We are a soft-robotics research group and build our own test hardware. We need a five-fingered pneumatic soft hand, dressed in ribbed knit, for grasping experiments and public demonstrations on our collaborative arm.

1. Five hands a year, built in our own prototype workshop. We have no knitting machine.
2. It bolts to an ISO 9409-1-50-4-M6 flange: four M6 holes, 8 mm deep, on a 50 mm circle, a 6 mm dowel hole on the same circle, a 31.5 mm pilot recess and 63 mm outside diameter. The arm's wrist barrel is 90 mm across. It turns ±360° at 180°/s with 54 N m, and the air supply must follow it.
3. It carries 0.5 kg, as a ball or an upright cylinder 60 mm across.
4. Each finger moves on its own. From straight, it curls inward by at least 80° and bends outward by at least 50°.
5. With all fingers hanging straight, an upright object 90 mm across must be able to enter sideways between two of them.
6. From flange face to fingertips it measures no more than 280 mm. It weighs no more than 1.5 kg without its supply lines.
7. We supply dry air at up to 5 bar through 4 mm lines. Nothing electric may sit below the arm's flange, because some trials are wet.
8. If air or power fails, the hand keeps what it holds.
9. Visitors will touch it. Fingers must give way when pushed, and knit must cover the palm and fingers. The knit must come off for washing without being cut.
10. A damaged finger must be replaceable with hand tools while the other four stay on.

# The design

**What five fingertips must hold**

The load weighs 0.5 × 9.81 = 4.9 N. On an upright cylinder only friction carries it. With five tips and a friction of 0.3, as for bare knit, each must press with 4.9 / (5 × 0.3) = 3.3 N. That sets the strength of a finger.

The fingers stand in a ring whose centre is 122 mm from the roll axis. Even if hand and load, about 1.6 kg, all hung there, they would ask 1.6 × 9.81 × 0.122 = 1.9 N m of the arm's 54 N m.

**A finger that bends both ways**

Moulded rubber bellows would need moulds, and a second chamber to bend outward. I choose a leaf spring with an artificial muscle: a rubber tube in a braid, which shortens when filled. The leaf can't shorten, so the finger curls toward the muscle.

One muscle could do it if the leaf were formed 50° outward. At a 20° grip the leaf would then be sprung by 70° and take back 0.17 N m of the muscle's torque. A straight leaf takes 0.05 N m. The grip would lose a third of its strength, so each finger gets two muscles, one on each face.

- **Muscles:** 6 × 0.8 mm butyl tubes in aramid braid, 4.7 mm from the leaf's middle. I estimate a pull of 85 N at 4 bar, which gives 85 × 4.7 = 0.40 N m. My estimate at a tip is 3.9 N, or 3.5 N with the load hanging on it.
- **Leaf:** stainless spring steel 301, 16 × 0.4 mm, with 120 mm free between its clamps. At 92° its radius is 75 mm and its stress 190 000 × 0.2 / 75 = 507 MPa. Thicker strip would raise that and stiffen the finger with the cube of its thickness. The edges are polished against fatigue. In a hard grip part of the leaf bends tighter, to an estimated 770 MPa one way, so its life is to be tested.
- **Ends:** aluminium plugs in halves, each with one barbed nipple. Two M2.5 screws clamp the leaf between them, so a muscle or a leaf can be changed alone. An aluminium ferrule is swaged over each braid end.

Lacing tape wound round leaf and muscles keeps them together. I draw the fingers resting 13° and 28° outward, but all five are built alike and straight.

**A palm that opens**

With the ring shut, the first and last fingers stand 87 mm apart. Less a 21 mm finger, that leaves 66 mm, which is too narrow for the 90 mm object. A rigid ring with a wide enough gap needs a radius of 76 mm instead of 60. Its tips would travel about 36 mm instead of 20 to reach a 60 mm object, and the palm would grow by 32 mm across.

So the palm is one limb that leaves the post, curls round and ends free, and it opens by 8° at each of four knuckles. The two end fingers then stand 128 mm apart, with 107 mm clear between them.

A bare leaf could bend this way, but it would twist. A tip force of 3.5 N acts 174 mm below the palm's middle. Over 60 mm of a 26 × 0.6 mm leaf that gives about 15° of twist. I therefore use five frames, one for each finger, joined by forks and tongues on 5 mm steel pins. The leaf runs round the outside as a return spring.

**What shuts the palm and what opens it**

An 11 mm muscle lies in a channel through the frames, 11 mm inside the pins. At an estimated 260 N it closes them with 2.9 N m until their inner walls meet. The leaf is sprung by 190° over 291 mm, which gives 1.01 N m shut and 0.84 N m open. Weight, friction, foam and lines ask about 0.6 N m by my estimate. A keeper pin in a slot ends the opening at each knuckle.

The frames are printed in PETG and their pin holes reamed. At this volume, printing gives channel, socket and knuckles in one piece. The muscle presses on the inner walls, so coves of 7 mm radius brace them.

**Post, plate and wrist**

The post is turned from 6061 aluminium, 39 mm across, so that it passes between the heads of the flange screws. It sets the palm's top 46 mm below the flange, which leaves room for air lines to arch over the palm. The adapter plate is milled and carries an eye for the lines. A milled aluminium core, with two M5 screws and a pin on the post's flat, carries the first frame and the palm muscle's plug. The end of its tongue takes the muscle's pull from the frame, so the frame's screws don't have to.

**Eleven lines and no electrics**

Ten lines feed the fingers and one the palm. They are polyurethane, 4 × 2.5 mm, and end in bought push-in fittings. The bundle passes through a 24 mm eye beside the arm's barrel. About 250 mm of slack along the forearm lets it wrap for one turn each way. Arches above the palm take up the palm's motion.

Valves and sensors stand in a cabinet. The inner muscles and the palm get 4 bar and the outer muscles 3 bar, with relief at 5 bar. Fill and vent valves shut without current, so each line keeps its air.

**Knit without a knitting machine**

The covers are knitted tube, set with steam over lasts, which are ribbed for the palm and fingers. While a finger's cover is on its last, silicone rubber is to be brushed thinly into the knit of the tip's pad and left to cure. Sleeves grip the finger plugs. The palm cover is open along its underside and closes on six pieces of hook tape. Laser-cut foam fills out the palm beneath it.

**Building and opening it up**

1. Muscles are made up, swaged and leak-tested, then screwed in pairs to their leaves and wrapped.
2. Elbows are tightened on the bare plugs, and then the finger's knit goes on.
3. The frames are pinned together and the palm leaf is screwed round them.
4. Plate and post go on the arm, then core and spine.
5. Fingers enter their sockets from below, each held by one M4 screw from above.
6. The palm muscle, foam, cover and lines follow.

To change a finger, pull the lines out of their fittings, take off the palm cover and the top foam, free the palm muscle and lift it aside, and undo one screw. The muscle lies over the finger screws, which is the price of a slim palm.

**Check against the brief**

1. Five a year without a knitting machine: met, with bought tube and lasts.
2. Flange: met, with four M6 screws that reach 7 mm into the 8 mm holes, a 6 mm pin, and a 31.46 mm pilot in the 31.5 mm recess. The ±360° roll with the line bundle is to be tested.
3. 0.5 kg: to be tested. On an upright cylinder I estimate that bare knit would hold 5 × 3.5 × 0.3 = 5.3 N against 4.9 N, which leaves almost nothing for a jolt. The knit on the tips' pads is therefore to be coated with silicone rubber: at a friction of 0.6, still to be measured dry and wet, the estimate becomes 5 × 3.5 × 0.6 = 10.5 N against 4.9 N. A ball, with the tips closed under it, is easier.
4. Finger bend: to be tested. I estimate 92° inward and 59° outward.
5. 90 mm entry: to be tested. The gap is 107 mm with all four knuckles on their stops, but that the leaf pushes them there against weight, friction and lines rests on my estimate.
6. Length: met, with 254 mm over the tip's seam. Mass: estimated at 0.9 to 1.1 kg, to be weighed.
7. Air and no electrics: met. Knit and foam soak up water, so the hand must dry after a wet trial.
8. Holding on failure: the valves provide it. How long the air lasts is to be tested.
9. Knit cover: met, as it encloses palm and fingers but for a 1 mm slit along the palm's underside and the collar's mouth round its air line. Washing: met, as all knit comes off uncut. Giving way when pushed: missed in one direction. Fingers yield inward and outward, but a push along the leaf's 16 mm width finds them stiff. Before release each finger must be made to yield sideways at its root too, within the 280 − 254 = 26 mm of length still free. Any length added there also lengthens the lever on the forks. Still to be worked out are how stiff such a root must be to keep a grip steady, and how the elbows, lines and knit follow it. The fingertips are aluminium under 1 mm of knit and feel firm.
10. Finger exchange: met, with the palm muscle lifted first.

The changes named in points 3 and 9 aren't in the model yet: its fingertip knit is uncoated, and it still has finger roots that don't yield sideways.

The weakest parts are the printed forks. I estimate that they bear a push along the post of about 60 N at the far side of the ring. A crash of the arm, or a visitor leaning on the palm, can crack one, and that frame must then be printed again. This stays open: before release the forks must be made stronger, with thicker walls or in aluminium, and tried under load.

design.py (build123d, millimetres) builds the pieces and their assembly, and ends with product, the parts list, where each made piece names the folder of its shop programs. Its other words: bodies: what moves as one, the first standing still; joins: how the copies of a body hold; joints: a tree, each at 0 in the pose drawn; stops: copies that meet at the end of a range; springs: their two ends; cables: drawn only; order: each copy with the way it comes from, and how far; show: about six seconds of the product at work; stands: false if it is held, hung or bolted down; mounted: what a wall, door or bench holds; slings: cloth or cord fast to two bodies; bends: pressed aside as the other moves; part_of: the larger machine; in_place: wound, tied or threaded where it sits; yearly: how many are made in a year; spec: the ratings, loads, sizes and flows of such a product; drives: what moves each axis; tools: tool points with their payload. Part 1 of 2:

FILE: design.py
"""Five-fingered pneumatic soft hand in ribbed knit, on the last joint of a collaborative arm.

Each finger is a leaf spring with a rubber muscle on each face: a tube in a braid, swaged onto a plug at each end. The plugs
are halves, screwed together on the leaf's ends. Air shortens a muscle and the leaf can't shorten, so the finger curls toward it.
The palm is one more such limb. Its muscle runs through a spine of five frames, one for each finger, with a leaf spring
outermost: air curls the spine shut, and the leaf opens it again.
"""

import functools
import math
from collections import namedtuple

from build123d import *


# Pose. The hand's frame has its origin on the flange face, z up the post, and the palm leaving along -x.
FLANGE_HEIGHT, LEAN, ROLL = 191.6, 31, -20
EASE, FLEX = 13, 28  # the outward bend of fingers 2 and 4, and of fingers 1, 3 and 5
BENDS_OUT, CURLS_IN = 60, 90  # a finger's range, from straight

# The arm's last joint, bought: UR10e wrist 3. Its face is ISO 9409-1-50-4-M6.
ARM_D, ARM_CHAMFER, ARM_RING_AT, ARM_RING_W, ARM_RING_T = 90, 3, 48, 10, 2
ARM_AXIS_AT, ARM_BRANCH_L, ARM_BLEND, ARM_CAP_AT, ARM_CAP_H = 114, 65, 6, 166, 16
ARM_PLUG_D, ARM_PLUG_L, ARM_PLUG_AT, ARM_PLUG_ANGLE = 9, 8, 34, 205
FLANGE_D, FLANGE_H, FLANGE_PCD, FLANGE_TAP = 63, 6.5, 50, 8
PILOT_D, PILOT_DEPTH, DOWEL_D = 31.5, 6, 6

# Screws: pitch, clearance hole, head's diameter and height
PITCH = {2.5: 0.45, 3: 0.5, 4: 0.7, 5: 0.8, 6: 1.0}
CLEAR = {2.5: 2.7, 3: 3.4, 4: 4.5, 5: 5.5, 6: 6.6}
HEAD = {2.5: (4.5, 2.5), 4: (7, 4), 5: (8.5, 5)}
BUTTON_HEAD = {3: (5.7, 1.65), 4: (7.6, 2.2), 6: (10.5, 3.3)}
WASHER, LARGE_WASHER = {4: (4.3, 9, 0.8)}, {4: (4.3, 12, 1), 5: (5.3, 15, 1.2)}  # ISO 7089 and ISO 7093: bore, outside, thickness
SLEEVE_D, SLEEVE_L = 6, 4  # a steel sleeve takes the preload wherever an M4 screw passes through plastic
DRILL_POINT, LEAD_IN, FIT, PRESS = 140, 0.5, 0.04, 0.03

# Adapter plate with the eye that guides the air lines
PLATE_T, PILOT_H, PLATE_DOWEL_L = 6, 3, 10
FLANGE_SCREW_L, FLANGE_BORE_D, FLANGE_BORE_DEPTH = 10, 11, 3
EYE_AT, EYE_D, EYE_HOLE, EYE_T, EYE_NECK, EYE_BLEND = 58, 32, 24, 4.5, 14, 6
POST_PCD, POST_SCREW_L, POST_BORE_D, POST_BORE_DEPTH = 22, 12, 7.5, 4.5

# Post
POST_D, POST_L = 39, 95
SPIGOT_D, SPIGOT_H = 12, 2.5
FLAT_AT, FLAT_L = 17, 52
POST_TAP, POST_DRILL, CORE_TAP, CORE_DRILL = 9.5, 12, 12, 14.5
PIN_D, PIN_L, PIN_DRILL = 4, 12, 7  # one pin clocks the plate, and one the wrist core

# Palm: a straight wrist, a curl and a short tail. Heights count from its middle.
PALM_Z, PALM_W, PALM_H, PALM_TOP_R, PALM_BOTTOM_R = -69, 35, 46, 14, 8
PALM_R, SOCKET_ANGLE, LINK_ANGLE = 60, 24, 60
FINGER_ANGLES = [122 + a for a in (-134, -LINK_ANGLE, 0, LINK_ANGLE, 134)]  # round the curl, evenly to each side of the middle finger
FINGERS = len(FINGER_ANGLES)
WRIST_GAP, WRIST_CUFF, WRIST_FLARE, WRIST_RIBS, TAIL_RIBS = 19.5, 10, 2, 17, 4
RIB_STRAIGHT, RIB_ANGLE, RIB_H = 4.5, 4, 1
UNDERSIDE_RIB_H, FINGER_HOLE_D, EYELET_SLOPE = 0.3, 19.2, 35
OPENING_W, HOOKS_SIZE, HOOKS_PAST = 1, (20, 12, 1.7), 19  # the knit is open along its underside, where hook tape holds both its edges
WRIST_L = WRIST_GAP + WRIST_CUFF + WRIST_RIBS * RIB_STRAIGHT
CURL = FINGER_ANGLES[-1] + SOCKET_ANGLE / 2
TAIL_L = TAIL_RIBS * RIB_STRAIGHT
WRIST_COLLAR_D, WRIST_COLLAR_Z, WRIST_COLLAR_FOOT, COLLAR_RIBS = 13, 28, 1.5, 4

KNIT, FOLD_R, RIDGE_R, RIDGE_H, SEAM_W = 1, 1.1, 1.7, 0.5, 0.4

# Wrist core
CORE_W, CORE_H, CORE_T, CORE_END, CORE_CORNER = 17, 38, 6, 78, 3
CORE_SCREW_Z, CORE_SCREW_L, CORE_PIN_Z = (14, 4.5), 16, -10
TONGUE_BOTTOM, TONGUE_TOP, TONGUE_FROM = -14, -5, 26
FRAME_SCREW_AT, FRAME_SCREW_L, PLUG_SCREW_L, ACCESS_D = (46, 72), 12, 16, 8

# The palm's spine: the wrist frame, three links and the palm frame, with one leaf spring round them all
FRAME_W, FRAME_BOTTOM, FRAME_TOP, FRAME_FLOOR, CHANNEL_X, FRAME_TAIL, TAIL_CHAMFER = 27, -20, 13, -3, (-10, 5), 21.5, 3
COVE_R = 7  # coves brace the channel's walls: the muscle bears on the inner, and the knuckles stand on the outer
SEAT_W, WRIST_SEAT_W, PRINT_PLAY = 17.5, 20, 0.3
SPINE_T, SPINE_Z, SPINE_PAST, SPINE_CORNER, SPINE_PRELOAD = 0.6, (-15, 11), 24, 3, 190
SPINE_SCREW_IN, SPINE_SCREW_Z, SPINE_SCREW_L, INSERT_L = 4, (-8, 4), 4, 4
FOAM_SIDE_T, FOAM_SIDE_Z, FOAM_TOP_T, FOAM_TOP_W, FOAM_TOP_FROM, KEY_HOLE_D = 2, (-16, 11), 4, 25, 47, 6

# A knuckle: a fork and a tongue on a steel pin, outboard of the muscle. The frames' inner walls meet when the palm is shut,
# and a keeper pin in the slot of a lap ends the opening
KNUCKLE_ANGLES = [FINGER_ANGLES[1] + (k - 0.5) * LINK_ANGLE for k in range(FINGERS - 1)]
KNUCKLE_OPENS, KNUCKLE_AT, KNUCKLE_R, KNUCKLE_GAP, KNUCKLE_PIN, KNUCKLE_PLAY = 8, 8, 4.8, 0.4, (5, 32), 0.1
FORK_Z, KNUCKLE_Z = (-13, 6), (-12.75, 5.5)
LAP_X, LAP_L, LAP_CORNER, KEEPER_AT, KEEPER_L, KEEPER_Z, SLOT_FLOOR = (-21, -10.5), 13, 3, (-15.5, 5.5), 14, -18.5, -18.75
SPINE_FROM, SPINE_TO = KNUCKLE_ANGLES[0] - SPINE_PAST, KNUCKLE_ANGLES[-1] + SPINE_PAST

# The palm's muscle
# Its tube and braid are drawn unswollen, and are cut 7 mm longer than they lie when the air has drawn the palm shut
MUSCLE_D, TUBE_WALL, BRAID_T, FOLD_GAP = 11, 0.8, 0.6, 0.05
RING_WIRE, RING_GAP, RING_AT, LAND_L = 1.2, 20, 2.3, 1
FERRULE_D, FERRULE_L, FERRULE_FLARE = 17, 18, 2
DENTS, DENT_AT, DENT_SIZE, DENT_DEPTH = 8, (4.5, 11), (4, 4.5), 0.4
FERRULE_BORE = MUSCLE_D + 4 * BRAID_T
NECK_D, NECK_L, CONE_END, COLLAR_END = MUSCLE_D - RING_WIRE - 2 * BRAID_T, 3.2, 4.6, 5.2
BARBS, BARB_L, BARB_H, STEM_LEAD = 3, 3.4, 0.3, 0.2  # every barb is round, and squeezes the wall that it has stretched by 30% or more
STEM_END = COLLAR_END + BARBS * BARB_L
PORT_AT, PORT_TAP, PORT_DRILL = 5, 5.5, 6.8  # M5 x 0.8 port for a push-in fitting, with 3.5 of full thread
HEX_AF, BLOCK_L, BLOCK_SCREW_AT, BLOCK_TAP, BLOCK_DRILL, BLOCK_PORT_DRILL, BLOCK_AIRWAY = 14, 15, 10.5, 7.5, 9.5, 8, (2.5, 21)
ANCHOR_D, ANCHOR_H, ANCHOR_AF, ANCHOR_T, STUD_D, STUD_L, STUD_RELIEF = 14, 2, 8, 5, 5, 9, (3.8, 2)
KEY_AF, KEY_DEPTH, KEY_PILOT = 2.5, 3, (2.6, 4)  # socket in the stud for an ISO 2936 key, as in an M5 set screw
NUT_AF, NUT_H, NUT_COLLAR_D, NUT_COLLAR_H = 8, 4.7, 7.5, 1.5
MUSCLE_Z, MUSCLE_R, WRIST_PORT_AT, ANCHOR_ANGLE = 4, PALM_R - 3, 39, CURL - 5

# Finger. Lengths count from its root, just under the ports.
ROOT_Z, FINGER_L, FINGER_RIBS, FINGER_RIB, BEAD, GROOVE_W, FINGER_BORE = -34, 150, 22, 4, 1, 3.7, 17
ROOT_BANDS, TIP_BANDS, CUFF_LAP, CUFF_NECK_D, CUFF_W = (8, 8), (6, 6), 2, 9.4, 23
WORKING_L, PIVOT, DOME_D = FINGER_RIBS * FINGER_RIB + sum(TIP_BANDS), 0.4, 18
BOBBLE_R, BOBBLE_H, BOBBLE_PITCH, BOBBLE_ANGLE, BOBBLE_ROWS = 2.4, 0.55, 4.2, 28, 5

# A finger's leaf, the plug halves that clamp it, and the braid that is wound round leaf and muscles
LEAF_W, LEAF_T, LEAF_CORNER, WRAP_T = 16, 0.4, 1.5, 0.3
JAW_L, JAW_R, JAW_GAP, JAW_SCREW, JAW_SCREW_L, JAW_SCREW_AT, JAW_BORE_D = 10, 1, 0.1, 2.5, 8, (2.7, 4.5, 5), 5
PLUG_DROP, PLUG_D, PLUG_AF, PLUG_H, PLUG_TAPER, PLUG_TAP, PLUG_DRILL, ROOT_SCREW_L = 8, 19, 17, 23, 3, 9.5, 11.5, 12

# A finger's two muscles
# Their braids are drawn unswollen, and are cut longer than they lie, the inner by 3 mm and the outer by 5
THIN_D, THIN_BRAID_T, THIN_AT, AIRWAY = 6, 0.25, 4.7, (2.2, 21.2)
THIN_NECK_D, THIN_NECK_L, THIN_CONE_END, THIN_COLLAR_END, THIN_BARBS, THIN_BARB_L = 4.8, 1.2, 2, 3.6, 2, 3
CRIMP_D, CRIMP_L, CRIMP_FLARE = 7.6, 10, (0.2, 1)
CRIMP_PINCH, CRIMP_STEP = 0.1, 0.4  # over the neck and the collar, the ferrule is swaged that far into the braid
NIPPLE_L = THIN_COLLAR_END + THIN_BARBS * THIN_BARB_L

# Push-in fittings, bought, their covers, and the air lines
LINE_D, LINE_BORE, FITTING_THREAD_L, FITTING_D, FITTING_NUT_H, FITTING_GRIP = 4, 2.5, 3, 8, 3.5, 13
ELBOW_REACH, ELBOW_D, ELBOW_H, STRAIGHT_H, BUTTON_H = 16, 10, 20, 16.5, 2
SOCK_D, SOCK_H, SOCK_HEM_AT, SOCK_MOUTH, SOCK_LIP = 13, 22, 18, 5, 0.5

# A muscle's run: straight from its root, an arc (outward is positive), and straight through its last ferrule
Run = namedtuple("Run", "lead arc angle tail")
EASED = Run(PLUG_DROP + CRIMP_L, WORKING_L, EASE, CRIMP_L)
FLEXED = EASED._replace(angle=FLEX)
RUNS = (FLEXED, EASED, FLEXED, EASED, FLEXED)

# The palm's muscle runs from its port, in the middle of the wrist, along a tangent to its own circle
PORT_REACH = math.hypot(WRIST_L - WRIST_PORT_AT, PALM_R)
SKEW = math.degrees(math.asin(PALM_R / PORT_REACH) - math.asin(MUSCLE_R / PORT_REACH))
CURLED = Run(math.sqrt(PORT_REACH ** 2 - MUSCLE_R ** 2) - PORT_AT, MUSCLE_R * math.radians(ANCHOR_ANGLE - SKEW), SKEW - ANCHOR_ANGLE, FERRULE_L)
MUSCLE_START = Pos(-WRIST_PORT_AT, 0, MUSCLE_Z) * Rot(0, 0, SKEW) * Location(Plane((-PORT_AT, 0, 0), (0, 1, 0), (1, 0, 0)))
CURL_END = WRIST_L + PALM_R * math.radians(CURL)
FOOT, TOP = (Align.CENTER, Align.CENTER, Align.MIN), (Align.CENTER, Align.CENTER, Align.MAX)


def length(run):
    """From the root to the face of the far plug."""
    return run.lead + run.arc + run.tail


def station(run, s):
    """The section of a muscle s from its root: x outward, z back toward the root."""
    if s <= run.lead:
        return Pos(0, 0, -s)
    radius, on_arc = run.arc / math.radians(run.angle), min(s - run.lead, run.arc)
    return Pos(radius, 0, -run.lead) * Rot(0, -run.angle * on_arc / run.arc, 0) * Pos(-radius, 0, run.lead + on_arc - s)


def along(s):
    """The section of the palm s from the post's axis: x outward, y onward, z up."""
    on_arc = max(min(s, CURL_END) - WRIST_L, 0)
    return Pos(-WRIST_L, -PALM_R, 0) * Rot(0, 0, 90 + math.degrees(on_arc / PALM_R)) * Pos(PALM_R, s - WRIST_L - on_arc, 0)


def curl(angle):
    """How far along the palm that angle of its curl lies."""
    return WRIST_L + PALM_R * math.radians(angle)


def track(place, start, arc_from, arc_to, end):
    """An arc through the origins of place(s), with a line before and after it where there is room for one."""
    arc_from, arc_to = max(start, arc_from), min(arc_to, end)
    a, b, c, d, e = (place(s).position for s in (start, arc_from, (arc_from + arc_to) / 2, arc_to, end))
    return Wire([Edge.make_three_point_arc(b, c, d), *(Edge.make_line(p, q) for p, q in ((a, b), (d, e)) if p != q)])


def muscle_path(run, start, end):
    return track(functools.partial(station, run), start, run.lead, run.lead + run.arc, end)


def palm_path(start, end):
    return track(along, start, WRIST_L, CURL_END, end)


def across(s):
    """The upright plane across the palm: x outward, y up."""
    return Plane(along(s) * Rot(90, 0, 0))


def outline(points):
    """Half a section through the z axis, from (radius, z) corners."""
    with BuildSketch(Plane.XZ) as sketch:
        Polygon(*points, align=None)
    return sketch.sketch


def blind_hole(d, depth, thread=None, thread_depth=0):
    """Section of a drilled hole that goes down from z = 0, with its point and its thread."""
    point = d / 2 / math.tan(math.radians(DRILL_POINT / 2))
    mouth = [(thread / 2, 0), (thread / 2, -thread_depth), (d / 2, -thread_depth)] if thread else [(d / 2, 0)]
    return outline([(0, 0), *mouth, (d / 2, -depth), (0, -depth - point)])


def drill(places, section):
    """Cuts that hole at each place, from the piece that is being built."""
    for place in places:
        revolve(place * section, Axis(place), mode=Mode.SUBTRACT)


def tapped(size, thread_depth, depth):
    return blind_hole(size - PITCH[size], depth, size, thread_depth)


def bolt_circle(pcd, start=45):
    return [Rot(0, 0, start + 90 * k) * Pos(pcd / 2, 0, 0) for k in range(4)]


DOWEL_AT, POST_PIN_AT = Pos(FLANGE_PCD / 2, 0, 0), Pos(POST_PCD / 2, 0, 0)
FACING_OUT, FACING_IN, FACING_DOWN = Rot(0, 90, 0), Rot(0, -90, 0), Rot(180, 0, 0)
BLOCK_PORT, BLOCK_SCREW = Pos(0, HEX_AF / 2, PORT_AT) * Rot(-90, 0, 0), Pos(0, -HEX_AF / 2, BLOCK_SCREW_AT) * Rot(90, 0, 0)
PLUG_SCREW_SEAT = MUSCLE_START * BLOCK_SCREW * Pos(0, 0, MUSCLE_Z - HEX_AF / 2 - TONGUE_BOTTOM)


# ---------------------------------------------------------------- the arm's last joint, bought


def make_arm_wrist():
    with BuildPart() as wrist:
        with BuildSketch(Plane.XZ) as barrel:
            r, seat = ARM_D / 2, ARM_D / 2 - ARM_RING_T
            Polygon((0, ARM_RING_AT), (seat, ARM_RING_AT), (seat, ARM_RING_AT + ARM_RING_W), (r, ARM_RING_AT + ARM_RING_W), (r, ARM_CAP_AT),
                    (r + 1, ARM_CAP_AT), (r + 1, ARM_CAP_AT + ARM_CAP_H), (0, ARM_CAP_AT + ARM_CAP_H), align=None)
            fillet(barrel.vertices().group_by(Axis.Y)[-1].sort_by(Axis.X)[-1], ARM_CAP_H * 0.75)
        revolve(axis=Axis.Z)
        with BuildSketch(Plane.YZ):
            with Locations((0, ARM_AXIS_AT)):
                Circle(seat)
        extrude(amount=ARM_BRANCH_L)
        with BuildSketch(Plane.YZ):
            with Locations((0, ARM_AXIS_AT)):
                Circle(r - LEAD_IN)
        extrude(amount=ARM_BRANCH_L - ARM_RING_W)
        fillet(wrist.edges().filter_by(GeomType.BSPLINE), ARM_BLEND)
    return wrist.part


def make_arm_ring():
    with BuildPart() as ring:
        with BuildSketch():
            Circle(ARM_D / 2)
            Circle(ARM_D / 2 - ARM_RING_T, mode=Mode.SUBTRACT)
        extrude(amount=ARM_RING_W)
    return ring.part


def make_tool_flange():
    with BuildPart() as flange:
        revolve(outline([(0, PILOT_DEPTH), (PILOT_D / 2, PILOT_DEPTH), (PILOT_D / 2, 0), (FLANGE_D / 2, 0), (FLANGE_D / 2, FLANGE_H),
                         (ARM_D / 2 - ARM_CHAMFER, FLANGE_H), (ARM_D / 2, FLANGE_H + ARM_CHAMFER), (ARM_D / 2, ARM_RING_AT), (0, ARM_RING_AT)]), Axis.Z)
        with Locations(*bolt_circle(FLANGE_PCD)):
            Cylinder(3, FLANGE_TAP, align=FOOT, mode=Mode.SUBTRACT)
        with Locations(DOWEL_AT):
            Cylinder(DOWEL_D / 2, PILOT_DEPTH, align=FOOT, mode=Mode.SUBTRACT)
        with Locations(Rot(0, 0, ARM_PLUG_ANGLE) * Pos(0, 0, ARM_PLUG_AT) * FACING_OUT):  # the arm's capped M8 tool connector
            Cylinder(ARM_PLUG_D / 2, ARM_D / 2 + ARM_PLUG_L, align=FOOT)
    return flange.part


# ---------------------------------------------------------------- plate, post and wrist core


def plate_outline():
    with BuildSketch() as plan:
        Circle(FLANGE_D / 2)
        with Locations((-EYE_AT, 0)):
            Circle(EYE_D / 2)
        Rectangle(EYE_AT, EYE_NECK, align=(Align.MAX, Align.CENTER))
        fillet([v for v in plan.vertices() if abs(abs(v.Y) - EYE_NECK / 2) < 0.01], EYE_BLEND)
    return plan.sketch


def make_adapter_plate():
    """The top face and its pilot mate with ISO 9409-1-50-4-M6."""
    with BuildPart() as plate:
        extrude(Pos(0, 0, -PLATE_T) * plate_outline(), EYE_T)
        Cylinder(FLANGE_D / 2, PLATE_T, align=TOP)
        Cylinder((PILOT_D - FIT) / 2, PILOT_H, align=FOOT)
        chamfer(plate.edges().group_by(Axis.Z)[-1], LEAD_IN)
        with Locations((-EYE_AT, 0, EYE_T - PLATE_T)):
            CounterSinkHole(EYE_HOLE / 2, EYE_HOLE / 2 + LEAD_IN, counter_sink_angle=90)
        with Locations(Pos(0, 0, -PLATE_T) * FACING_DOWN):
            with Locations((-EYE_AT, 0)):
                CounterSinkHole(EYE_HOLE / 2, EYE_HOLE / 2 + LEAD_IN, counter_sink_angle=90)
            CounterSinkHole(SPIGOT_D / 2, SPIGOT_D / 2 + LEAD_IN, counter_sink_angle=90)
            with Locations(DOWEL_AT):
                Hole((DOWEL_D - PRESS) / 2)
            with Locations(POST_PIN_AT):
                Hole((PIN_D - PRESS) / 2)
            with Locations(*bolt_circle(FLANGE_PCD)):
                CounterBoreHole(CLEAR[6] / 2, FLANGE_BORE_D / 2, FLANGE_BORE_DEPTH)
        with Locations(*[Pos(0, 0, PILOT_H) * p for p in bolt_circle(POST_PCD)]):
            CounterBoreHole(CLEAR[4] / 2, POST_BORE_D / 2, POST_BORE_DEPTH)
    return plate.part


def post_profile():
    spigot, r = (SPIGOT_D - FIT) / 2, POST_D / 2
    return [(0, SPIGOT_H), (spigot - LEAD_IN, SPIGOT_H), (spigot, SPIGOT_H - LEAD_IN), (spigot, 0), (r - LEAD_IN, 0), (r, -LEAD_IN),
            (r, LEAD_IN - POST_L), (r - LEAD_IN, -POST_L), (0, -POST_L)]


def make_post():
    with BuildPart() as post:
        revolve(outline(post_profile()), Axis.Z)
        flat = Pos(-FLAT_AT, 0, PALM_Z + PLATE_T)
        with Locations(flat):
            Box(POST_D, POST_D, FLAT_L, align=(Align.MAX, Align.CENTER, Align.CENTER), mode=Mode.SUBTRACT)
        drill(bolt_circle(POST_PCD), tapped(4, POST_TAP, POST_DRILL))
        drill([flat * Pos(0, 0, z) * FACING_IN for z in CORE_SCREW_Z], tapped(5, CORE_TAP, CORE_DRILL))
        drill([POST_PIN_AT, flat * Pos(0, 0, CORE_PIN_Z) * FACING_IN], blind_hole(PIN_D, PIN_DRILL))
    return post.part


def core_profile():
    """Side view, (x, z): an upright on the post's flat, a seat for the muscle's plug, and a tongue for the frame."""
    face, seat, plug = -FLAT_AT - CORE_T, MUSCLE_Z - HEX_AF / 2, WRIST_PORT_AT + PORT_AT
    return [(-FLAT_AT, CORE_H / 2), (face, CORE_H / 2), (face, seat), (2.5 - plug, seat), (0.5 - plug, TONGUE_TOP), (-CORE_END, TONGUE_TOP),
            (-CORE_END, TONGUE_BOTTOM), (face, TONGUE_BOTTOM), (face, -CORE_H / 2), (-FLAT_AT, -CORE_H / 2)]


def core_outline():
    with BuildSketch() as side:
        Polygon(*core_profile()[::-1], align=None)
        fillet([v for v in side.vertices() if (v.X, v.Y) in [core_profile()[k] for k in (2, 4, 7)]], CORE_CORNER)  # the inside corners
    return side.sketch


def make_wrist_core():
    with BuildPart() as core:
        extrude(Plane.XZ * core_outline(), CORE_W / 2, both=True)
        with Locations(*[Pos(-FLAT_AT, 0, z) * FACING_OUT for z in CORE_SCREW_Z]):
            Cylinder(CLEAR[5] / 2, CORE_T, align=TOP, mode=Mode.SUBTRACT)
        drill([Pos(-FLAT_AT, 0, CORE_PIN_Z) * FACING_OUT], blind_hole(PIN_D - PRESS, CORE_T + 2))
        with Locations(PLUG_SCREW_SEAT):
            Hole(CLEAR[4] / 2)
        with Locations(*[(-x, 0, 0) for x in FRAME_SCREW_AT]):
            Hole(2)  # M4
    return core.part


# ---------------------------------------------------------------- the palm's muscle


def barbs(tube_d, start, count, pitch):
    """From the collar that a tube stops on to the stem's end, which is smaller than the tube's bore."""
    bore, points = tube_d / 2 - TUBE_WALL, [(tube_d / 2, -start)]
    for k in range(count):
        points += [(bore, -start - k * pitch), (bore + BARB_H, -start - k * pitch - 1)]
    return points + [(bore - STEM_LEAD, -start - count * pitch), (0, -start - count * pitch)]


def stem_profile():
    """From the plug's face down: the neck for the locking ring, the collar, and the barbs."""
    return [(FERRULE_BORE / 2, 0), (FERRULE_BORE / 2, -LAND_L), (NECK_D / 2, -LAND_L), (NECK_D / 2, -NECK_L), (MUSCLE_D / 2, -CONE_END),
            *barbs(MUSCLE_D, COLLAR_END, BARBS, BARB_L)]


def make_palm_plug():
    with BuildPart() as plug:
        with BuildSketch():
            RegularPolygon(HEX_AF / 2, 6, major_radius=False)
        extrude(amount=BLOCK_L)
        revolve(outline([(0, 0), *stem_profile()]), Axis.Z)
        drill([BLOCK_PORT], tapped(5, PORT_TAP, BLOCK_PORT_DRILL))
        drill([BLOCK_SCREW], tapped(4, BLOCK_TAP, BLOCK_DRILL))
        drill([Pos(0, 0, -STEM_END) * FACING_DOWN], blind_hole(*BLOCK_AIRWAY))
    return plug.part


STUD_AT = ANCHOR_H + ANCHOR_T


def stud_profile():
    (relief, wide), end = STUD_RELIEF, STUD_AT + STUD_L
    return [(0, end), (STUD_D / 2 - 0.7, end), (STUD_D / 2, end - 0.7), (STUD_D / 2, STUD_AT + wide), (relief / 2, STUD_AT + wide), (relief / 2, STUD_AT),
            (ANCHOR_D / 2 - LEAD_IN, STUD_AT), (ANCHOR_D / 2, STUD_AT - LEAD_IN), (ANCHOR_D / 2, 0)]


def make_anchor_plug():
    """Its two flats lie in the frame's fork. A key in its stud holds it while its nut is tightened against its own shoulder, so that the fork takes no torque."""
    with BuildPart() as plug:
        revolve(outline([*stud_profile(), *stem_profile()]), Axis.Z)
        with Locations(*[(side * (ANCHOR_AF + ANCHOR_D) / 2, 0, ANCHOR_H) for side in (1, -1)]):
            Box(ANCHOR_D, ANCHOR_D, ANCHOR_T, align=FOOT, mode=Mode.SUBTRACT)
        stud_end = Pos(0, 0, STUD_AT + STUD_L)
        drill([stud_end], blind_hole(*KEY_PILOT))
        with BuildSketch(stud_end):
            RegularPolygon(KEY_AF / 2, 6, major_radius=False)
        extrude(amount=-KEY_DEPTH, mode=Mode.SUBTRACT)
    return plug.part


def make_locking_ring():
    with BuildPart() as ring:
        with BuildSketch(Plane.XZ):
            with Locations((MUSCLE_D / 2, -RING_AT)):
                Circle(RING_WIRE / 2)
        revolve(axis=Axis.Z, revolution_arc=360 - RING_GAP)
    return ring.part


def ferrule_profile(outside, bore):
    return [(bore / 2, 0), (outside / 2, 0), (outside / 2, -FERRULE_L), (bore / 2 + LEAD_IN, -FERRULE_L), (bore / 2, FERRULE_FLARE - FERRULE_L)]


def make_ferrule():
    """As swaged, with the dents that the jaws leave."""
    with BuildPart() as ferrule:
        revolve(outline(ferrule_profile(FERRULE_D, FERRULE_BORE)), Axis.Z)
        dents = [Rot(0, 0, 360 * (k + 0.5) / DENTS) * Pos(FERRULE_D / 2 - DENT_DEPTH, 0, -z) * FACING_OUT for k in range(DENTS) for z in DENT_AT]
        with BuildSketch(*dents):
            RectangleRounded(*DENT_SIZE, 1)
        extrude(amount=1, mode=Mode.SUBTRACT)
    return ferrule.part


def swept_tube(run, bore, d, start, end, side=0):
    """A round tube along a run. side: 1 outside a finger's leaf, -1 inside it."""
    with BuildPart() as tube:
        with BuildSketch(Plane.XY.offset(-start)):
            with Locations((side * THIN_AT, 0)):
                Circle(d / 2)
                Circle(bore / 2, mode=Mode.SUBTRACT)
        sweep(path=muscle_path(run, start, length(run) - end))
    return tube.part


def make_palm_tube():
    return swept_tube(CURLED, MUSCLE_D - 2 * TUBE_WALL, MUSCLE_D, COLLAR_END, COLLAR_END)


def far_end(run):
    """The face of the far plug."""
    return station(run, length(run)) * FACING_DOWN


def make_palm_braid():
    """At each end it passes under the locking ring and is folded back over it."""
    with BuildSketch(Plane.XZ) as fold:
        Polygon((FERRULE_BORE / 2, -RING_AT), (NECK_D / 2, -RING_AT), *stem_profile()[3:5], (MUSCLE_D / 2, LEAD_IN - FERRULE_L),
                (FERRULE_BORE / 2, LEAD_IN - FERRULE_L), align=None)
        with Locations((MUSCLE_D / 2, -RING_AT)):
            Circle(RING_WIRE / 2 + BRAID_T)
            Circle(RING_WIRE / 2, mode=Mode.SUBTRACT)
        Polygon((MUSCLE_D / 2, -RING_AT), (FERRULE_BORE / 2 - BRAID_T + FOLD_GAP, -RING_AT), (FERRULE_BORE / 2 - BRAID_T + FOLD_GAP, -FERRULE_L),
                (FERRULE_BORE / 2 - BRAID_T, -FERRULE_L), (FERRULE_BORE / 2 - BRAID_T, -CONE_END), align=None, mode=Mode.SUBTRACT)
    with BuildPart() as braid:
        add(swept_tube(CURLED, MUSCLE_D, MUSCLE_D + 2 * BRAID_T, FERRULE_L - LEAD_IN, FERRULE_L - LEAD_IN))
        for end in (Location(), far_end(CURLED)):
            revolve(end * fold.sketch, Axis(end))
    return braid.part


# ---------------------------------------------------------------- a finger's leaf and muscles

DOME_L, PLUG_TOP = FINGER_L - KNIT - length(EASED), PLUG_DROP + PLUG_H
NIPPLE, JAW_SEAT, JAW_THREAD = Pos(THIN_AT, 0, 0), Pos(JAW_SCREW_AT) * FACING_OUT, Rot(0, 0, 180) * Pos(JAW_SCREW_AT) * FACING_OUT
PLUG_PORT, PLUG_THREAD = Pos(PLUG_AF / 2, 0, PLUG_DROP + PORT_AT) * FACING_OUT, Pos(THIN_AT, 0, PLUG_TOP)


def nipple_profile():
    """From the plug's face down: the neck that the ferrule locks into, the collar that the braid is pinched on, and the barbs."""
    return [(THIN_NECK_D / 2, 0), (THIN_NECK_D / 2, -THIN_NECK_L), (THIN_D / 2, -THIN_CONE_END), *barbs(THIN_D, THIN_COLLAR_END, THIN_BARBS, THIN_BARB_L)]


def plug_half(profile):
    """Half of a round plug, with the nipple of one muscle. Two of them clamp the leaf between jaws with rounded mouths; each takes one screw's head and the other's thread."""
    with BuildPart() as plug:
        revolve(profile, Axis.Z)
        split(bisect_by=Plane.YZ.offset(JAW_GAP / 2))
        Box(LEAF_T, PLUG_D, JAW_L, align=FOOT, mode=Mode.SUBTRACT)
        fillet(plug.edges().filter_by(Axis.Y).sort_by(Axis.Z)[0], JAW_R)
        revolve(NIPPLE * outline([(0, 0), *nipple_profile()]), Axis(NIPPLE))
        with Locations(JAW_SEAT):
            Cylinder(JAW_BORE_D / 2, PLUG_D, align=FOOT, mode=Mode.SUBTRACT)
            Hole(CLEAR[JAW_SCREW] / 2)
        with Locations(JAW_THREAD):
            Hole(JAW_SCREW / 2)  # M2.5
    return plug.part


def root_profile():
    waist, r = PLUG_DROP - CUFF_LAP, PLUG_D / 2
    return [(0, 0), (FINGER_BORE / 2, 0), (FINGER_BORE / 2, waist), (r, waist + PLUG_TAPER), (r, PLUG_TOP - LEAD_IN), (r - LEAD_IN, PLUG_TOP), (0, PLUG_TOP)]


def make_root_plug():
    """Its flat seats the elbow's gasket, and keys it in its socket."""
    with BuildPart() as plug:
        add(plug_half(outline(root_profile())))
        with Locations((PLUG_AF / 2, 0, 0)):
            Box(PLUG_D, PLUG_D, PLUG_TOP, align=(Align.MIN, Align.CENTER, Align.MIN), mode=Mode.SUBTRACT)
        drill([PLUG_PORT], tapped(5, PORT_TAP, PORT_DRILL))
        drill([PLUG_THREAD], tapped(4, PLUG_TAP, PLUG_DRILL))
        drill([NIPPLE * Pos(0, 0, -NIPPLE_L) * FACING_DOWN], blind_hole(*AIRWAY))
    return plug.part


def make_blind_plug():
    """Two of them are the fingertip."""
    with BuildSketch(Plane.XZ) as dome:
        with BuildLine():
            rim = DOME_D / 2
            Polyline((rim, DOME_L - rim), (rim, 0), (0, 0), (0, DOME_L))
            RadiusArc((0, DOME_L), (rim, DOME_L - rim), rim)
        make_face()
    return plug_half(dome.sketch)


def braid_seat(over=0):
    """The nipple's neck, cone and collar, or a line that far outside them."""
    return [(r + over, z) for r, z in nipple_profile()[:4]]


def make_finger_ferrule():
    """As swaged: it locks the braid into the nipple's neck and pinches it on the collar. Its other end is left flared."""
    bore, (flare, flare_l), step = THIN_D / 2 + THIN_BRAID_T, CRIMP_FLARE, -THIN_COLLAR_END - CRIMP_STEP
    collar = CRIMP_D / 2 - CRIMP_PINCH
    neck = collar - (THIN_D - THIN_NECK_D) / 2
    with BuildPart() as ferrule:
        revolve(outline([*braid_seat(THIN_BRAID_T - CRIMP_PINCH), (bore, step), (bore, flare_l - CRIMP_L), (bore + flare, -CRIMP_L), (CRIMP_D / 2, -CRIMP_L),
                         (CRIMP_D / 2, step), (collar, -THIN_COLLAR_END), (collar, -THIN_CONE_END + 0.2), (neck, -THIN_NECK_L + 0.4), (neck, 0)]), Axis.Z)
    return ferrule.part


def make_tube(run, side):
    return swept_tube(run, THIN_D - 2 * TUBE_WALL, THIN_D, PLUG_DROP + THIN_COLLAR_END, THIN_COLLAR_END, side)


def make_muscle_braid(run, side):
    """Each end runs up to its plug's face, and is drawn down behind the collar when the ferrule is swaged."""
    necked = outline([*braid_seat(), *braid_seat(THIN_BRAID_T)[::-1]])
    with BuildPart() as braid:
        add(swept_tube(run, THIN_D, THIN_D + 2 * THIN_BRAID_T, PLUG_DROP + THIN_COLLAR_END, THIN_COLLAR_END, side))
        for end in (station(run, PLUG_DROP), far_end(run)):
            nipple = end * Pos(side * THIN_AT, 0, 0)
            revolve(nipple * necked, Axis(nipple))
    return braid.part


def make_braid(run):
    """It keeps the muscles on the leaf as the finger bends, and backs the knit."""
    return swept_tube(run, LEAF_W, LEAF_W + 2 * WRAP_T, run.lead, run.tail)


def jaws(run):
    """The faces of a finger's four plugs: outer and inner at the root, then at the tip."""
    return [end * Rot(0, 0, a) for end in (station(run, PLUG_DROP), far_end(run)) for a in (0, 180)]


def make_leaf(run):
    """Flat when it is free. It stops on the shoulders of the jaws."""
    start, end = PLUG_DROP - JAW_L, length(run) + JAW_L
    with BuildPart() as leaf:
        with BuildSketch(Plane.XY.offset(-start)):
            Rectangle(LEAF_T, LEAF_W)
        sweep(path=muscle_path(run, start, end))
        ends = [station(run, s).position for s in (start, end)]
        fillet([e for e in leaf.edges() if e.length < 2 * LEAF_T and any(e.distance_to(at) < 0.6 * LEAF_W for at in ends)], LEAF_CORNER)
        with Locations(*[jaw * JAW_SEAT for jaw in jaws(run)]):
            Hole(CLEAR[JAW_SCREW] / 2, JAW_SCREW_L)
    return leaf.part


# ---------------------------------------------------------------- the palm's spine and padding

SOCKETS = [along(curl(a)) for a in FINGER_ANGLES]
KNUCKLES = [along(curl(a)) * Pos(KNUCKLE_AT, 0, 0) for a in KNUCKLE_ANGLES]
CURL_AXIS = Axis((-WRIST_L, -PALM_R, 0), (0, 0, 1))
ANCHOR = MUSCLE_START * far_end(CURLED)
SPINE_SCREW_ANGLES = (SPINE_FROM + SPINE_SCREW_IN, SPINE_TO - SPINE_SCREW_IN)
SPINE_SEATS = [along(curl(a)) * Pos(FRAME_W / 2 - SPINE_T, 0, z) * FACING_OUT for a in SPINE_SCREW_ANGLES for z in SPINE_SCREW_Z]
ROOT_SEATS = [socket * Pos(-THIN_AT, 0, ROOT_Z + PLUG_H + SLEEVE_L) for socket in SOCKETS]
FRAME_SEATS = [Pos(-x, 0, TONGUE_BOTTOM - SLEEVE_L) * FACING_DOWN for x in FRAME_SCREW_AT]
HOOK_SEATS = [along(s) * Pos(0, 0, FRAME_BOTTOM) for s in (sum(FRAME_SCREW_AT) / 2, *(curl(a + HOOKS_PAST) for a in FINGER_ANGLES))]


def sleeve_holes(seats, washer_d):
    """Cuts the hole for a screw's sleeve under each seat, and the room for its washer and head over it."""
    with Locations(*seats):
        Cylinder((SLEEVE_D + PRINT_PLAY) / 2, SLEEVE_L, align=TOP, mode=Mode.SUBTRACT)
        Cylinder(washer_d / 2 + PRINT_PLAY, PALM_H, align=FOOT, mode=Mode.SUBTRACT)


def knuckle(place, own, room, bore):
    """Builds one frame's knuckles at its own heights, and cuts the room for its neighbour's."""
    with BuildSketch() as clearance:
        Circle(KNUCKLE_R + KNUCKLE_GAP)
        Rectangle(FRAME_W, 2 * (KNUCKLE_R + KNUCKLE_GAP), align=(Align.MIN, Align.CENTER))
    for low, high in room:
        extrude(place * Pos(0, 0, low) * clearance.sketch, high - low, mode=Mode.SUBTRACT)
    for low, high in own:
        with Locations(place * Pos(0, 0, low)):
            Cylinder(KNUCKLE_R, high - low, align=FOOT)
    with Locations(place):
        Hole(bore / 2)


def fork_end(place):
    """A frame's far end: the fork that holds the pin, and the lap with the keeper's slot."""
    knuckle(place, [(FRAME_BOTTOM, FORK_Z[0]), (FORK_Z[1], FRAME_TOP)], [FORK_Z], KNUCKLE_PIN[0] - PRESS)
    with BuildSketch() as lap:
        with Locations((sum(LAP_X) / 2, 0)):
            RectangleRounded(LAP_X[1] - LAP_X[0], 2 * LAP_L, LAP_CORNER)
        split(bisect_by=Plane.XZ, keep=Keep.BOTTOM)
    extrude(place * Pos(0, 0, FRAME_BOTTOM) * lap.sketch, FORK_Z[0] - FRAME_BOTTOM, (0, 0, 1))
    with BuildSketch() as slot:
        radius, at = math.hypot(*KEEPER_AT), math.degrees(math.atan2(*KEEPER_AT[::-1]))
        short = math.degrees(PRINT_PLAY / radius)
        with BuildLine(mode=Mode.PRIVATE) as travel:
            CenterArc((0, 0), radius, at, short - KNUCKLE_OPENS)
        SlotArc(travel.edge(), PIN_D + 2 * PRINT_PLAY)
    extrude(place * Pos(0, 0, SLOT_FLOOR) * slot.sketch, FORK_Z[0] - SLOT_FLOOR, (0, 0, 1), mode=Mode.SUBTRACT)


def tongue_end(place):
    """A frame's near end: the tongue that turns on the pin, the room for the lap, and the keeper's hole. Its floor stands back, so that the inner walls meet and prop each other."""
    with Locations(place):
        Box(KNUCKLE_AT - CHANNEL_X[0], 2 * KNUCKLE_GAP, PALM_H, align=(Align.MAX, Align.CENTER, Align.CENTER), mode=Mode.SUBTRACT)
    knuckle(place, [KNUCKLE_Z], [(FRAME_BOTTOM, KNUCKLE_Z[0]), (KNUCKLE_Z[1], FRAME_TOP)], KNUCKLE_PIN[0] + KNUCKLE_PLAY)
    with Locations(place * Pos(LAP_X[1] + KNUCKLE_GAP, 0, FORK_Z[0] + LEAD_IN)):
        Box(FRAME_W, 2 * (LAP_L + KNUCKLE_GAP), PALM_H, align=(Align.MAX, Align.CENTER, Align.MAX), mode=Mode.SUBTRACT)
    with Locations(place * Pos(KEEPER_AT)):
        Hole((PIN_D - PRESS) / 2)


def frame_body(start, end, finger):
    """A length of the channel for the palm's muscle, with the leaf's bed outside it and one finger's socket under it."""
    with BuildPart() as frame:
        with BuildSketch(across(start)) as section:
            with Locations((0, FRAME_BOTTOM)):
                Rectangle(FRAME_W, FRAME_TOP - FRAME_BOTTOM, align=(Align.CENTER, Align.MIN))
            with Locations((CHANNEL_X[0], FRAME_FLOOR)):
                Rectangle(CHANNEL_X[1] - CHANNEL_X[0], PALM_H, align=(Align.MIN, Align.MIN), mode=Mode.SUBTRACT)
            fillet(section.vertices().group_by(Axis.Y)[1], COVE_R)
        sweep(path=palm_path(start, end))
        with BuildSketch(across(curl(SPINE_FROM - 0.5)), mode=Mode.PRIVATE) as bed:
            with Locations((FRAME_W / 2, SPINE_Z[0] - LEAD_IN)):
                Rectangle(2 * SPINE_T, PALM_H, align=(Align.CENTER, Align.MIN))
        revolve(bed.sketch, CURL_AXIS, SPINE_TO - SPINE_FROM + 1, mode=Mode.SUBTRACT)
        with BuildSketch(SOCKETS[finger] * Pos(0, 0, FRAME_BOTTOM)):
            Circle((PLUG_D + PRINT_PLAY) / 2)
            Rectangle(PLUG_AF + PRINT_PLAY, FRAME_W, mode=Mode.INTERSECT)
        extrude(amount=ROOT_Z + PLUG_H - FRAME_BOTTOM, mode=Mode.SUBTRACT)
        sleeve_holes([ROOT_SEATS[finger]], WASHER[4][1])
    return frame.part


def insert_holes(seats):
    with Locations(*seats):
        Cylinder(2, INSERT_L + 1.5, align=TOP, mode=Mode.SUBTRACT)


def make_wrist_frame():
    """The end of its seat bears on the core's tongue, and takes the muscle's pull off the screws."""
    with BuildPart() as frame:
        add(frame_body(TONGUE_FROM, curl(KNUCKLE_ANGLES[0]), 0))
        for wide, floor in ((SEAT_W, TONGUE_BOTTOM), (WRIST_SEAT_W, TONGUE_TOP)):  # for the tongue, and for the muscle's plug and ferrule
            with Locations((-CORE_END, 0, floor)):
                Box(CORE_END, wide, PALM_H, align=(Align.MIN, Align.CENTER, Align.MIN), mode=Mode.SUBTRACT)
        sleeve_holes(FRAME_SEATS, LARGE_WASHER[4][1])
        with Locations(PLUG_SCREW_SEAT):  # the plug's screw passes, and bears on the core
            Hole(ACCESS_D / 2)
        insert_holes(SPINE_SEATS[:2])
        fork_end(KNUCKLES[0])
    return frame.part


def make_palm_link():
    with BuildPart() as link:
        add(frame_body(curl(KNUCKLE_ANGLES[0]), curl(KNUCKLE_ANGLES[1]), 1))
        tongue_end(KNUCKLES[0])
        fork_end(KNUCKLES[1])
    return link.part


def make_palm_frame():
    """It ends in a seat for the muscle's ferrule and a fork for the anchor plug's flats. The washer lies in a recess, and keeps the plug down."""
    with BuildPart() as frame:
        add(frame_body(curl(KNUCKLE_ANGLES[-1]), CURL_END + FRAME_TAIL, FINGERS - 1))
        with BuildSketch(across(CURL_END)):
            with Locations((0, FRAME_FLOOR)):
                Rectangle(FRAME_W, FRAME_TOP - FRAME_FLOOR, align=(Align.CENTER, Align.MIN))
        extrude(amount=-FRAME_TAIL)
        heel = (along(CURL_END + FRAME_TAIL) * Pos(0, 0, FRAME_BOTTOM)).position
        chamfer(frame.edges().sort_by_distance(heel)[0], TAIL_CHAMFER)
        seat = along(curl(ANCHOR_ANGLE)) * Pos(MUSCLE_R - PALM_R, -1, 0)
        for wide, long, floor in ((SEAT_W, FERRULE_L + ANCHOR_H + 1, TONGUE_TOP), (ANCHOR_AF + PRINT_PLAY, PALM_H, FRAME_FLOOR - LEAD_IN)):
            with Locations(seat * Pos(0, 0, floor)):
                Box(wide, long, PALM_H, align=(Align.CENTER, Align.MIN, Align.MIN), mode=Mode.SUBTRACT)
        with Locations(ANCHOR * Pos(0, 0, STUD_AT)):
            Cylinder((LARGE_WASHER[STUD_D][1] + PRINT_PLAY) / 2, STUD_L, align=FOOT, mode=Mode.SUBTRACT)
        insert_holes(SPINE_SEATS[2:])
        tongue_end(KNUCKLES[-1])
    return frame.part


def make_palm_leaf():
    """Almost flat when it is free, and sprung round the whole spine, so that it pushes almost as hard open as shut. Open, it stands about 1 mm off the links."""
    with BuildPart() as leaf:
        with BuildSketch(across(curl(SPINE_FROM))):
            with Locations((FRAME_W / 2, SPINE_Z[0])):
                Rectangle(SPINE_T, SPINE_Z[1] - SPINE_Z[0], align=(Align.MAX, Align.MIN))
        revolve(axis=CURL_AXIS, revolution_arc=SPINE_TO - SPINE_FROM)
        fillet(leaf.edges().sort_by(SortBy.LENGTH)[:4], SPINE_CORNER)
        with Locations(*SPINE_SEATS):
            Cylinder(CLEAR[3] / 2, 4 * SPINE_T, mode=Mode.SUBTRACT)
    return leaf.part


def make_hook_tape():
    with BuildPart() as tape:
        Box(*HOOKS_SIZE, align=TOP)
    return tape.part


def make_side_pad(side):
    """Glued at its ends only, on the straight wrist and the tail. Round the curl it lies free, and stretches by 6% at most."""
    with BuildPart() as pad:
        with BuildSketch(across(TONGUE_FROM)):
            with Locations((side * (FRAME_W + FOAM_SIDE_T) / 2, sum(FOAM_SIDE_Z) / 2)):
                Rectangle(FOAM_SIDE_T, FOAM_SIDE_Z[1] - FOAM_SIDE_Z[0])
        sweep(path=palm_path(TONGUE_FROM, CURL_END + TAIL_L))
        if side > 0:  # room for the heads of the leaf's screws
            with Locations(*SPINE_SEATS):
                Cylinder(KEY_HOLE_D / 2, FRAME_W, align=FOOT, mode=Mode.SUBTRACT)
    return pad.part


def make_top_pad():
    """Tacked at its two ends with peelable tape, and free between them. It peels off for the muscle and the fingers' screws."""
    with BuildPart() as pad:
        with BuildSketch(across(FOAM_TOP_FROM)):
            Rectangle(FOAM_TOP_W, FOAM_TOP_T, align=(Align.CENTER, Align.MIN))
        sweep(path=palm_path(FOAM_TOP_FROM, CURL_END + TAIL_L))
    return pad.part


# ---------------------------------------------------------------- the knit. Each form gives a cover's inside (grow = 0) or outside (grow = KNIT).


def palm_section(grow, groove, rise=0):
    """groove is 0 on the crest of a rib and 1 between two ribs; rise lifts the top."""
    swell = grow - KNIT - groove * RIB_H
    half, top, bottom = PALM_W / 2 + swell, PALM_H / 2 + swell + rise, KNIT - grow + groove * UNDERSIDE_RIB_H - PALM_H / 2
    with BuildSketch() as section:
        Polygon((-half, bottom), (half, bottom), (half, top), (-half, top), align=None)
        fillet(section.vertices().group_by(Axis.Y)[-1], PALM_TOP_R + swell)
        fillet(section.vertices().group_by(Axis.Y)[0], PALM_BOTTOM_R + swell)
        with Locations((0, top + RIDGE_H - RIDGE_R - grow)):  # the seam where the knit is linked
            Circle(RIDGE_R + grow)
        if not grow:  # the opening along the underside
            with Locations((0, bottom)):
                Rectangle(OPENING_W, 6 * KNIT)
    return section.sketch.face()


def palm_rib(start, pitch, grow, flare=0, level=False):
    """Inside, the knit runs in a smooth wave; outside, its ribs meet in a crease. A level rib has no crest on top."""
    sections = []
    for t in (k / 6 for k in range(7)):
        groove = (2 * t - 1) ** 2 if grow else math.cos(math.pi * t) ** 2
        sections.append(across(start + pitch * t) * palm_section(grow, groove, flare * (1 - t) - level * (1 - groove) * RIB_H))
    return Solid.make_loft([section.outer_wire() for section in sections])

def palm_slices(grow):
    """The cuff, a rib under the collar, a straight rib, a rib of the curl and the blunt end, each with its places."""
    first = WRIST_GAP + WRIST_CUFF
    straight = [first + k * RIB_STRAIGHT for k in range(WRIST_RIBS)] + [CURL_END + k * RIB_STRAIGHT for k in range(TAIL_RIBS)]
    straight = [along(s) * along(first).inverse() for s in straight]
    curved = [along(curl(k * RIB_ANGLE)) * along(WRIST_L).inverse() for k in range(round(CURL / RIB_ANGLE))]
    blunt = Solid.revolve(across(CURL_END + TAIL_L) * palm_section(grow, 1).split(Plane.YZ), 180, Axis(along(CURL_END + TAIL_L)))
    return [(palm_rib(WRIST_GAP, WRIST_CUFF, grow, WRIST_FLARE), [Location()]),
            (palm_rib(first, RIB_STRAIGHT, grow, level=True), straight[:COLLAR_RIBS]),
            (palm_rib(first, RIB_STRAIGHT, grow), straight[COLLAR_RIBS:]),
            (palm_rib(WRIST_L, curl(RIB_ANGLE) - WRIST_L, grow), curved),
            (blunt, [Location()])]


def wrist_collar(grow, past=0):
    """Round the fitting of the palm's air line."""
    r, neck, foot = WRIST_COLLAR_D / 2 - KNIT + grow, PALM_H / 2 - KNIT - RIB_H + WRIST_COLLAR_FOOT + grow / 2, 3 - grow
    at = Pos(-WRIST_PORT_AT, 0, 0)
    profile = outline([(0, neck - foot), (r + foot, neck - foot), (r, neck), (r, WRIST_COLLAR_Z + past), (0, WRIST_COLLAR_Z + past)])
    return Solid.revolve(at * profile.face(), 360, Axis(at))


def finger_holes(past=0):
    """Each tapers to the head of its finger's plug."""
    r, rise = FINGER_HOLE_D / 2, 2 * KNIT
    profile = outline([(0, -past), (r, -past), *([(r, 0)] if past else []), (r + rise / math.tan(math.radians(EYELET_SLOPE)), rise), (0, rise)])
    return [socket * Pos(0, 0, -PALM_H / 2) * Solid.revolve(profile.face(), 360, Axis.Z) for socket in SOCKETS]


def joined(slices):
    ribs = [place * rib for rib, places in slices for place in places]
    return ribs[0].fuse(*ribs[1:], glue=True, tol=1e-4)


def make_palm_cover():
    shells = [(outer - inner, places) for (outer, places), (inner, _) in zip(palm_slices(KNIT), palm_slices(0))]
    with BuildPart() as cover:
        add(joined(shells), clean=False)
        add(wrist_collar(KNIT), clean=False)
        add([wrist_collar(0, 1), *finger_holes(1)], mode=Mode.SUBTRACT, clean=False)
    return cover.part


def finger_groove(grow):
    """Section of the groove between two of a finger's ribs: a hollow between two round shoulders."""
    root, depth, half = FINGER_BORE / 2, BEAD + 0.05, GROOVE_W / 2
    slope, hollow = 2 * math.atan(depth / half), FOLD_R - grow
    turn = (root + FOLD_R - hollow * math.cos(slope), hollow * math.sin(slope))
    with BuildSketch(Plane.XZ) as groove:
        with BuildLine():
            ThreePointArc((turn[0], -turn[1]), (root + grow, 0), turn)
            for side in (1, -1):
                TangentArc((turn[0], side * turn[1]), (root + depth + grow, side * half), tangent=(math.sin(slope), side * math.cos(slope)))
            Polyline((root + depth + grow, half), (root + 3 * depth, half), (root + 3 * depth, -half), (root + depth + grow, -half))
        make_face()
    return groove.sketch


def finger_form(run, grow, past=0):
    pitches = [*ROOT_BANDS, *[FINGER_RIB] * FINGER_RIBS, *TIP_BANDS]
    grooves = [station(run, CUFF_LAP + sum(pitches[:k])) for k in range(len(pitches) + 1)]
    tip_at, tip = CUFF_LAP + sum(pitches), grooves[-1]
    r, centre, ridge = DOME_D / 2, tip_at + DOME_D / 2 + KNIT - FINGER_L, DOME_D / 2 + RIDGE_H - RIDGE_R
    with BuildPart() as form:
        with BuildSketch(Plane.XY.offset(past - CUFF_LAP)):
            Circle(FINGER_BORE / 2 + BEAD + grow)
        sweep(path=muscle_path(run, CUFF_LAP - past, tip_at))
        ring = Solid.revolve(finger_groove(grow).face(), 360, Axis.Z)
        seamed = ring - Box(SEAM_W + 2 * grow, FINGER_BORE, 2 * GROOVE_W, align=(Align.CENTER, Align.MIN, Align.CENTER), mode=Mode.PRIVATE)  # a seam crosses the grooves down one side
        add([grooves[0] * ring, *(place * seamed for place in grooves[1:-1]), tip * ring], mode=Mode.SUBTRACT)

        # The fingertip: a smooth back, a raised seam over its end, and a bobbled pad
        with BuildSketch(Plane.XZ, mode=Mode.PRIVATE) as bulb:
            with BuildLine():
                Polyline((0, centre - r - grow), (0, 0), (FINGER_BORE / 2 + grow, 0), (r + grow, -2), (r + grow, centre))
                RadiusArc((r + grow, centre), (0, centre - r - grow), r + grow)
            make_face()
        revolve(tip * Rot(0, 0, 45) * bulb.sketch, Axis(tip))
        with BuildLine(Plane.YZ, mode=Mode.PRIVATE) as seam:
            Line((ridge, -2.5), (ridge, centre))
            ThreePointArc((ridge, centre), (0, centre - ridge), (-ridge, centre))
            Line((-ridge, centre), (-ridge, -2.5))
        with BuildSketch(tip * Pos(0, ridge, -2.5)):
            Circle(RIDGE_R + grow)
        sweep(path=tip * seam.wire())
        rows = [Pos(0, 0, centre + k * BOBBLE_PITCH + 0.5) for k in range(BOBBLE_ROWS)]
        with Locations(*[tip * row * Rot(0, 0, k * BOBBLE_ANGLE) * Pos(BOBBLE_R - BOBBLE_H - r, 0, 0) for row in rows for k in range(-2, 3)]):
            Sphere(BOBBLE_R + grow)
    return form.part


def make_finger_cover(run):
    """run is the bend in which it lies. Its stretch grips the plugs at both ends."""
    with BuildPart() as cover:
        add(finger_form(run, KNIT))
        add(finger_form(run, 0, 3), mode=Mode.SUBTRACT)
    return cover.part


def cuff_form(grow, past=0):
    """The two necks are open at the top, so that the cuff slides up round elbows that are already tight."""
    waist, r, top = FINGER_BORE / 2 + grow, PLUG_D / 2 + grow, -ROOT_Z - PALM_H / 2 + past
    with BuildPart() as form:
        revolve(Rot(0, 0, 90) * outline([(0, -CUFF_LAP - past), (waist, -CUFF_LAP - past), *([(waist, -CUFF_LAP)] if past else []), (r, PLUG_TAPER - CUFF_LAP), (r, top), (0, top)]), Axis.Z)
        with BuildSketch(Plane.YZ):
            with Locations((0, PORT_AT)):
                Circle(CUFF_NECK_D / 2 + grow)
                Rectangle(CUFF_NECK_D + 2 * grow, top - PORT_AT, align=(Align.CENTER, Align.MIN))
        extrude(amount=CUFF_W / 2 + past, both=True)
    return form.part


def make_root_cuff():
    with BuildPart() as cuff:
        add(cuff_form(KNIT))
        add(cuff_form(0, 3), mode=Mode.SUBTRACT)
    return cuff.part


def port_form(grow, past=0):
    """About the seat of the elbow that it covers. Its hem is turned in round the air line."""
    r, start, lid = SOCK_D / 2 - KNIT, (CUFF_W - PLUG_AF) / 2 - past, SOCK_H - SOCK_LIP - KNIT + grow
    mouth = [(SOCK_MOUTH / 2 + grow, lid), (SOCK_MOUTH / 2 + grow, SOCK_H + past), (0, SOCK_H + past)]
    with BuildPart() as form:
        with BuildSketch(Plane.XZ, mode=Mode.PRIVATE) as leg:
            with BuildLine():
                Polyline((r + grow, 0), (r + grow, lid), *mouth, (0, -r - grow))
                RadiusArc((0, -r - grow), (r + grow, 0), -r - grow)
            make_face()
            fillet([v for v in leg.vertices() if (v.X, v.Y) == (r + grow, lid)], FOLD_R + grow)
            fillet([v for v in leg.vertices() if (v.X, v.Y) == mouth[0]], FOLD_R - grow)
            with Locations((r + RIDGE_H - RIDGE_R, SOCK_HEM_AT)):
                Circle(RIDGE_R + grow)
        revolve(Pos(ELBOW_REACH, 0, 0) * leg.sketch, Axis((ELBOW_REACH, 0, 0), (0, 0, 1)))
        with Locations(Pos(start, 0, 0) * FACING_OUT):
            Cylinder(CUFF_NECK_D / 2 + grow, ELBOW_REACH - start, align=FOOT)
    return form.part


def make_port_cover():
    with BuildPart() as cover:
        add(port_form(KNIT))
        add(port_form(0, 3), mode=Mode.SUBTRACT)
    return cover.part


# ---------------------------------------------------------------- bought fittings and fasteners


def make_elbow():
    """Swivel elbow; its thread points to -x, its mouth to +z."""
    with BuildPart() as elbow:
        with BuildSketch(Plane.YZ):
            RegularPolygon(FITTING_D / 2, 6, major_radius=False)
        extrude(amount=FITTING_NUT_H)
        with Locations(FACING_OUT):
            Cylinder(2.5, FITTING_THREAD_L, align=TOP)  # M5
            Cylinder(FITTING_D / 2 - 0.1, ELBOW_REACH, align=FOOT)
        with Locations((ELBOW_REACH, 0, 0)):
            Sphere(ELBOW_D / 2)
            Cylinder(ELBOW_D / 2, ELBOW_H - BUTTON_H, align=FOOT)
            Cylinder(FITTING_D / 2, ELBOW_H, align=FOOT)
        with Locations((ELBOW_REACH, 0, ELBOW_H)):
            CounterBoreHole(LINE_BORE / 2 + 0.25, LINE_D / 2, FITTING_GRIP, ELBOW_H + LINE_BORE)
        with Locations(Pos(ELBOW_REACH, 0, 0) * FACING_OUT):
            Cylinder(LINE_BORE / 2, ELBOW_REACH + FITTING_THREAD_L, align=TOP, mode=Mode.SUBTRACT)
    return elbow.part


def make_straight_fitting():
    with BuildPart() as fitting:
        Cylinder(2.5, FITTING_THREAD_L, align=TOP)  # M5
        Cylinder(FITTING_D / 2, STRAIGHT_H, align=FOOT)
        with Locations((0, 0, STRAIGHT_H)):
            CounterBoreHole(LINE_BORE / 2, LINE_D / 2, FITTING_GRIP)
    return fitting.part


def make_screw(size, shank, button=False):
    head_d, head_h = (BUTTON_HEAD if button else HEAD)[size]
    with BuildPart() as screw:
        Cylinder(head_d / 2, head_h, align=FOOT)
        chamfer(screw.edges().group_by(Axis.Z)[-1], head_h * 0.8 if button else size / 10)
        Cylinder(size / 2, shank, align=TOP)
        chamfer(screw.edges().group_by(Axis.Z)[0], size / 10)
        with BuildSketch(Plane.XY.offset(head_h)):
            RegularPolygon(({3: 2, 4: 2.5, 6: 4} if button else {2.5: 2, 4: 3, 5: 4})[size] / 2, 6, major_radius=False)
        extrude(amount=-0.55 * head_h, mode=Mode.SUBTRACT)
    return screw.part


def make_insert(size, long):
    with BuildPart() as insert:
        Cylinder((size + 1) / 2, long, align=TOP)
        Hole(size / 2)
    return insert.part


def make_nut():
    with BuildPart() as nut:
        with BuildSketch():
            RegularPolygon(NUT_AF / 2, 6, major_radius=False)
        extrude(amount=NUT_H)
        Cylinder(NUT_COLLAR_D / 2, NUT_H + NUT_COLLAR_H, align=FOOT)
        Hole(STUD_D / 2)
    return nut.part


def make_washer(bore, d, thick):
    with BuildPart() as washer:
        Cylinder(d / 2, thick, align=FOOT)
        Hole(bore / 2)
    return washer.part


def make_pin(d, long):
    with BuildPart() as pin:
        Cylinder(d / 2, long, align=FOOT)
        chamfer(pin.edges().filter_by(GeomType.CIRCLE), d / 10)
    return pin.part


# ---------------------------------------------------------------- places

ARM = Pos(0, 0, FLANGE_HEIGHT) * Rot(0, LEAN, 0)
HAND = ARM * Rot(0, 0, ROLL)
PALM = HAND * Pos(0, 0, PALM_Z)
PALM_ROOT = PALM * MUSCLE_START
PALM_END = PALM * ANCHOR
LINKS = [PALM * socket * SOCKETS[1].inverse() for socket in SOCKETS[1:-1]]
ROOTS = [PALM * socket * Pos(0, 0, ROOT_Z) for socket in SOCKETS]
TIPS = [root * far_end(run) for root, run in zip(ROOTS, RUNS)]
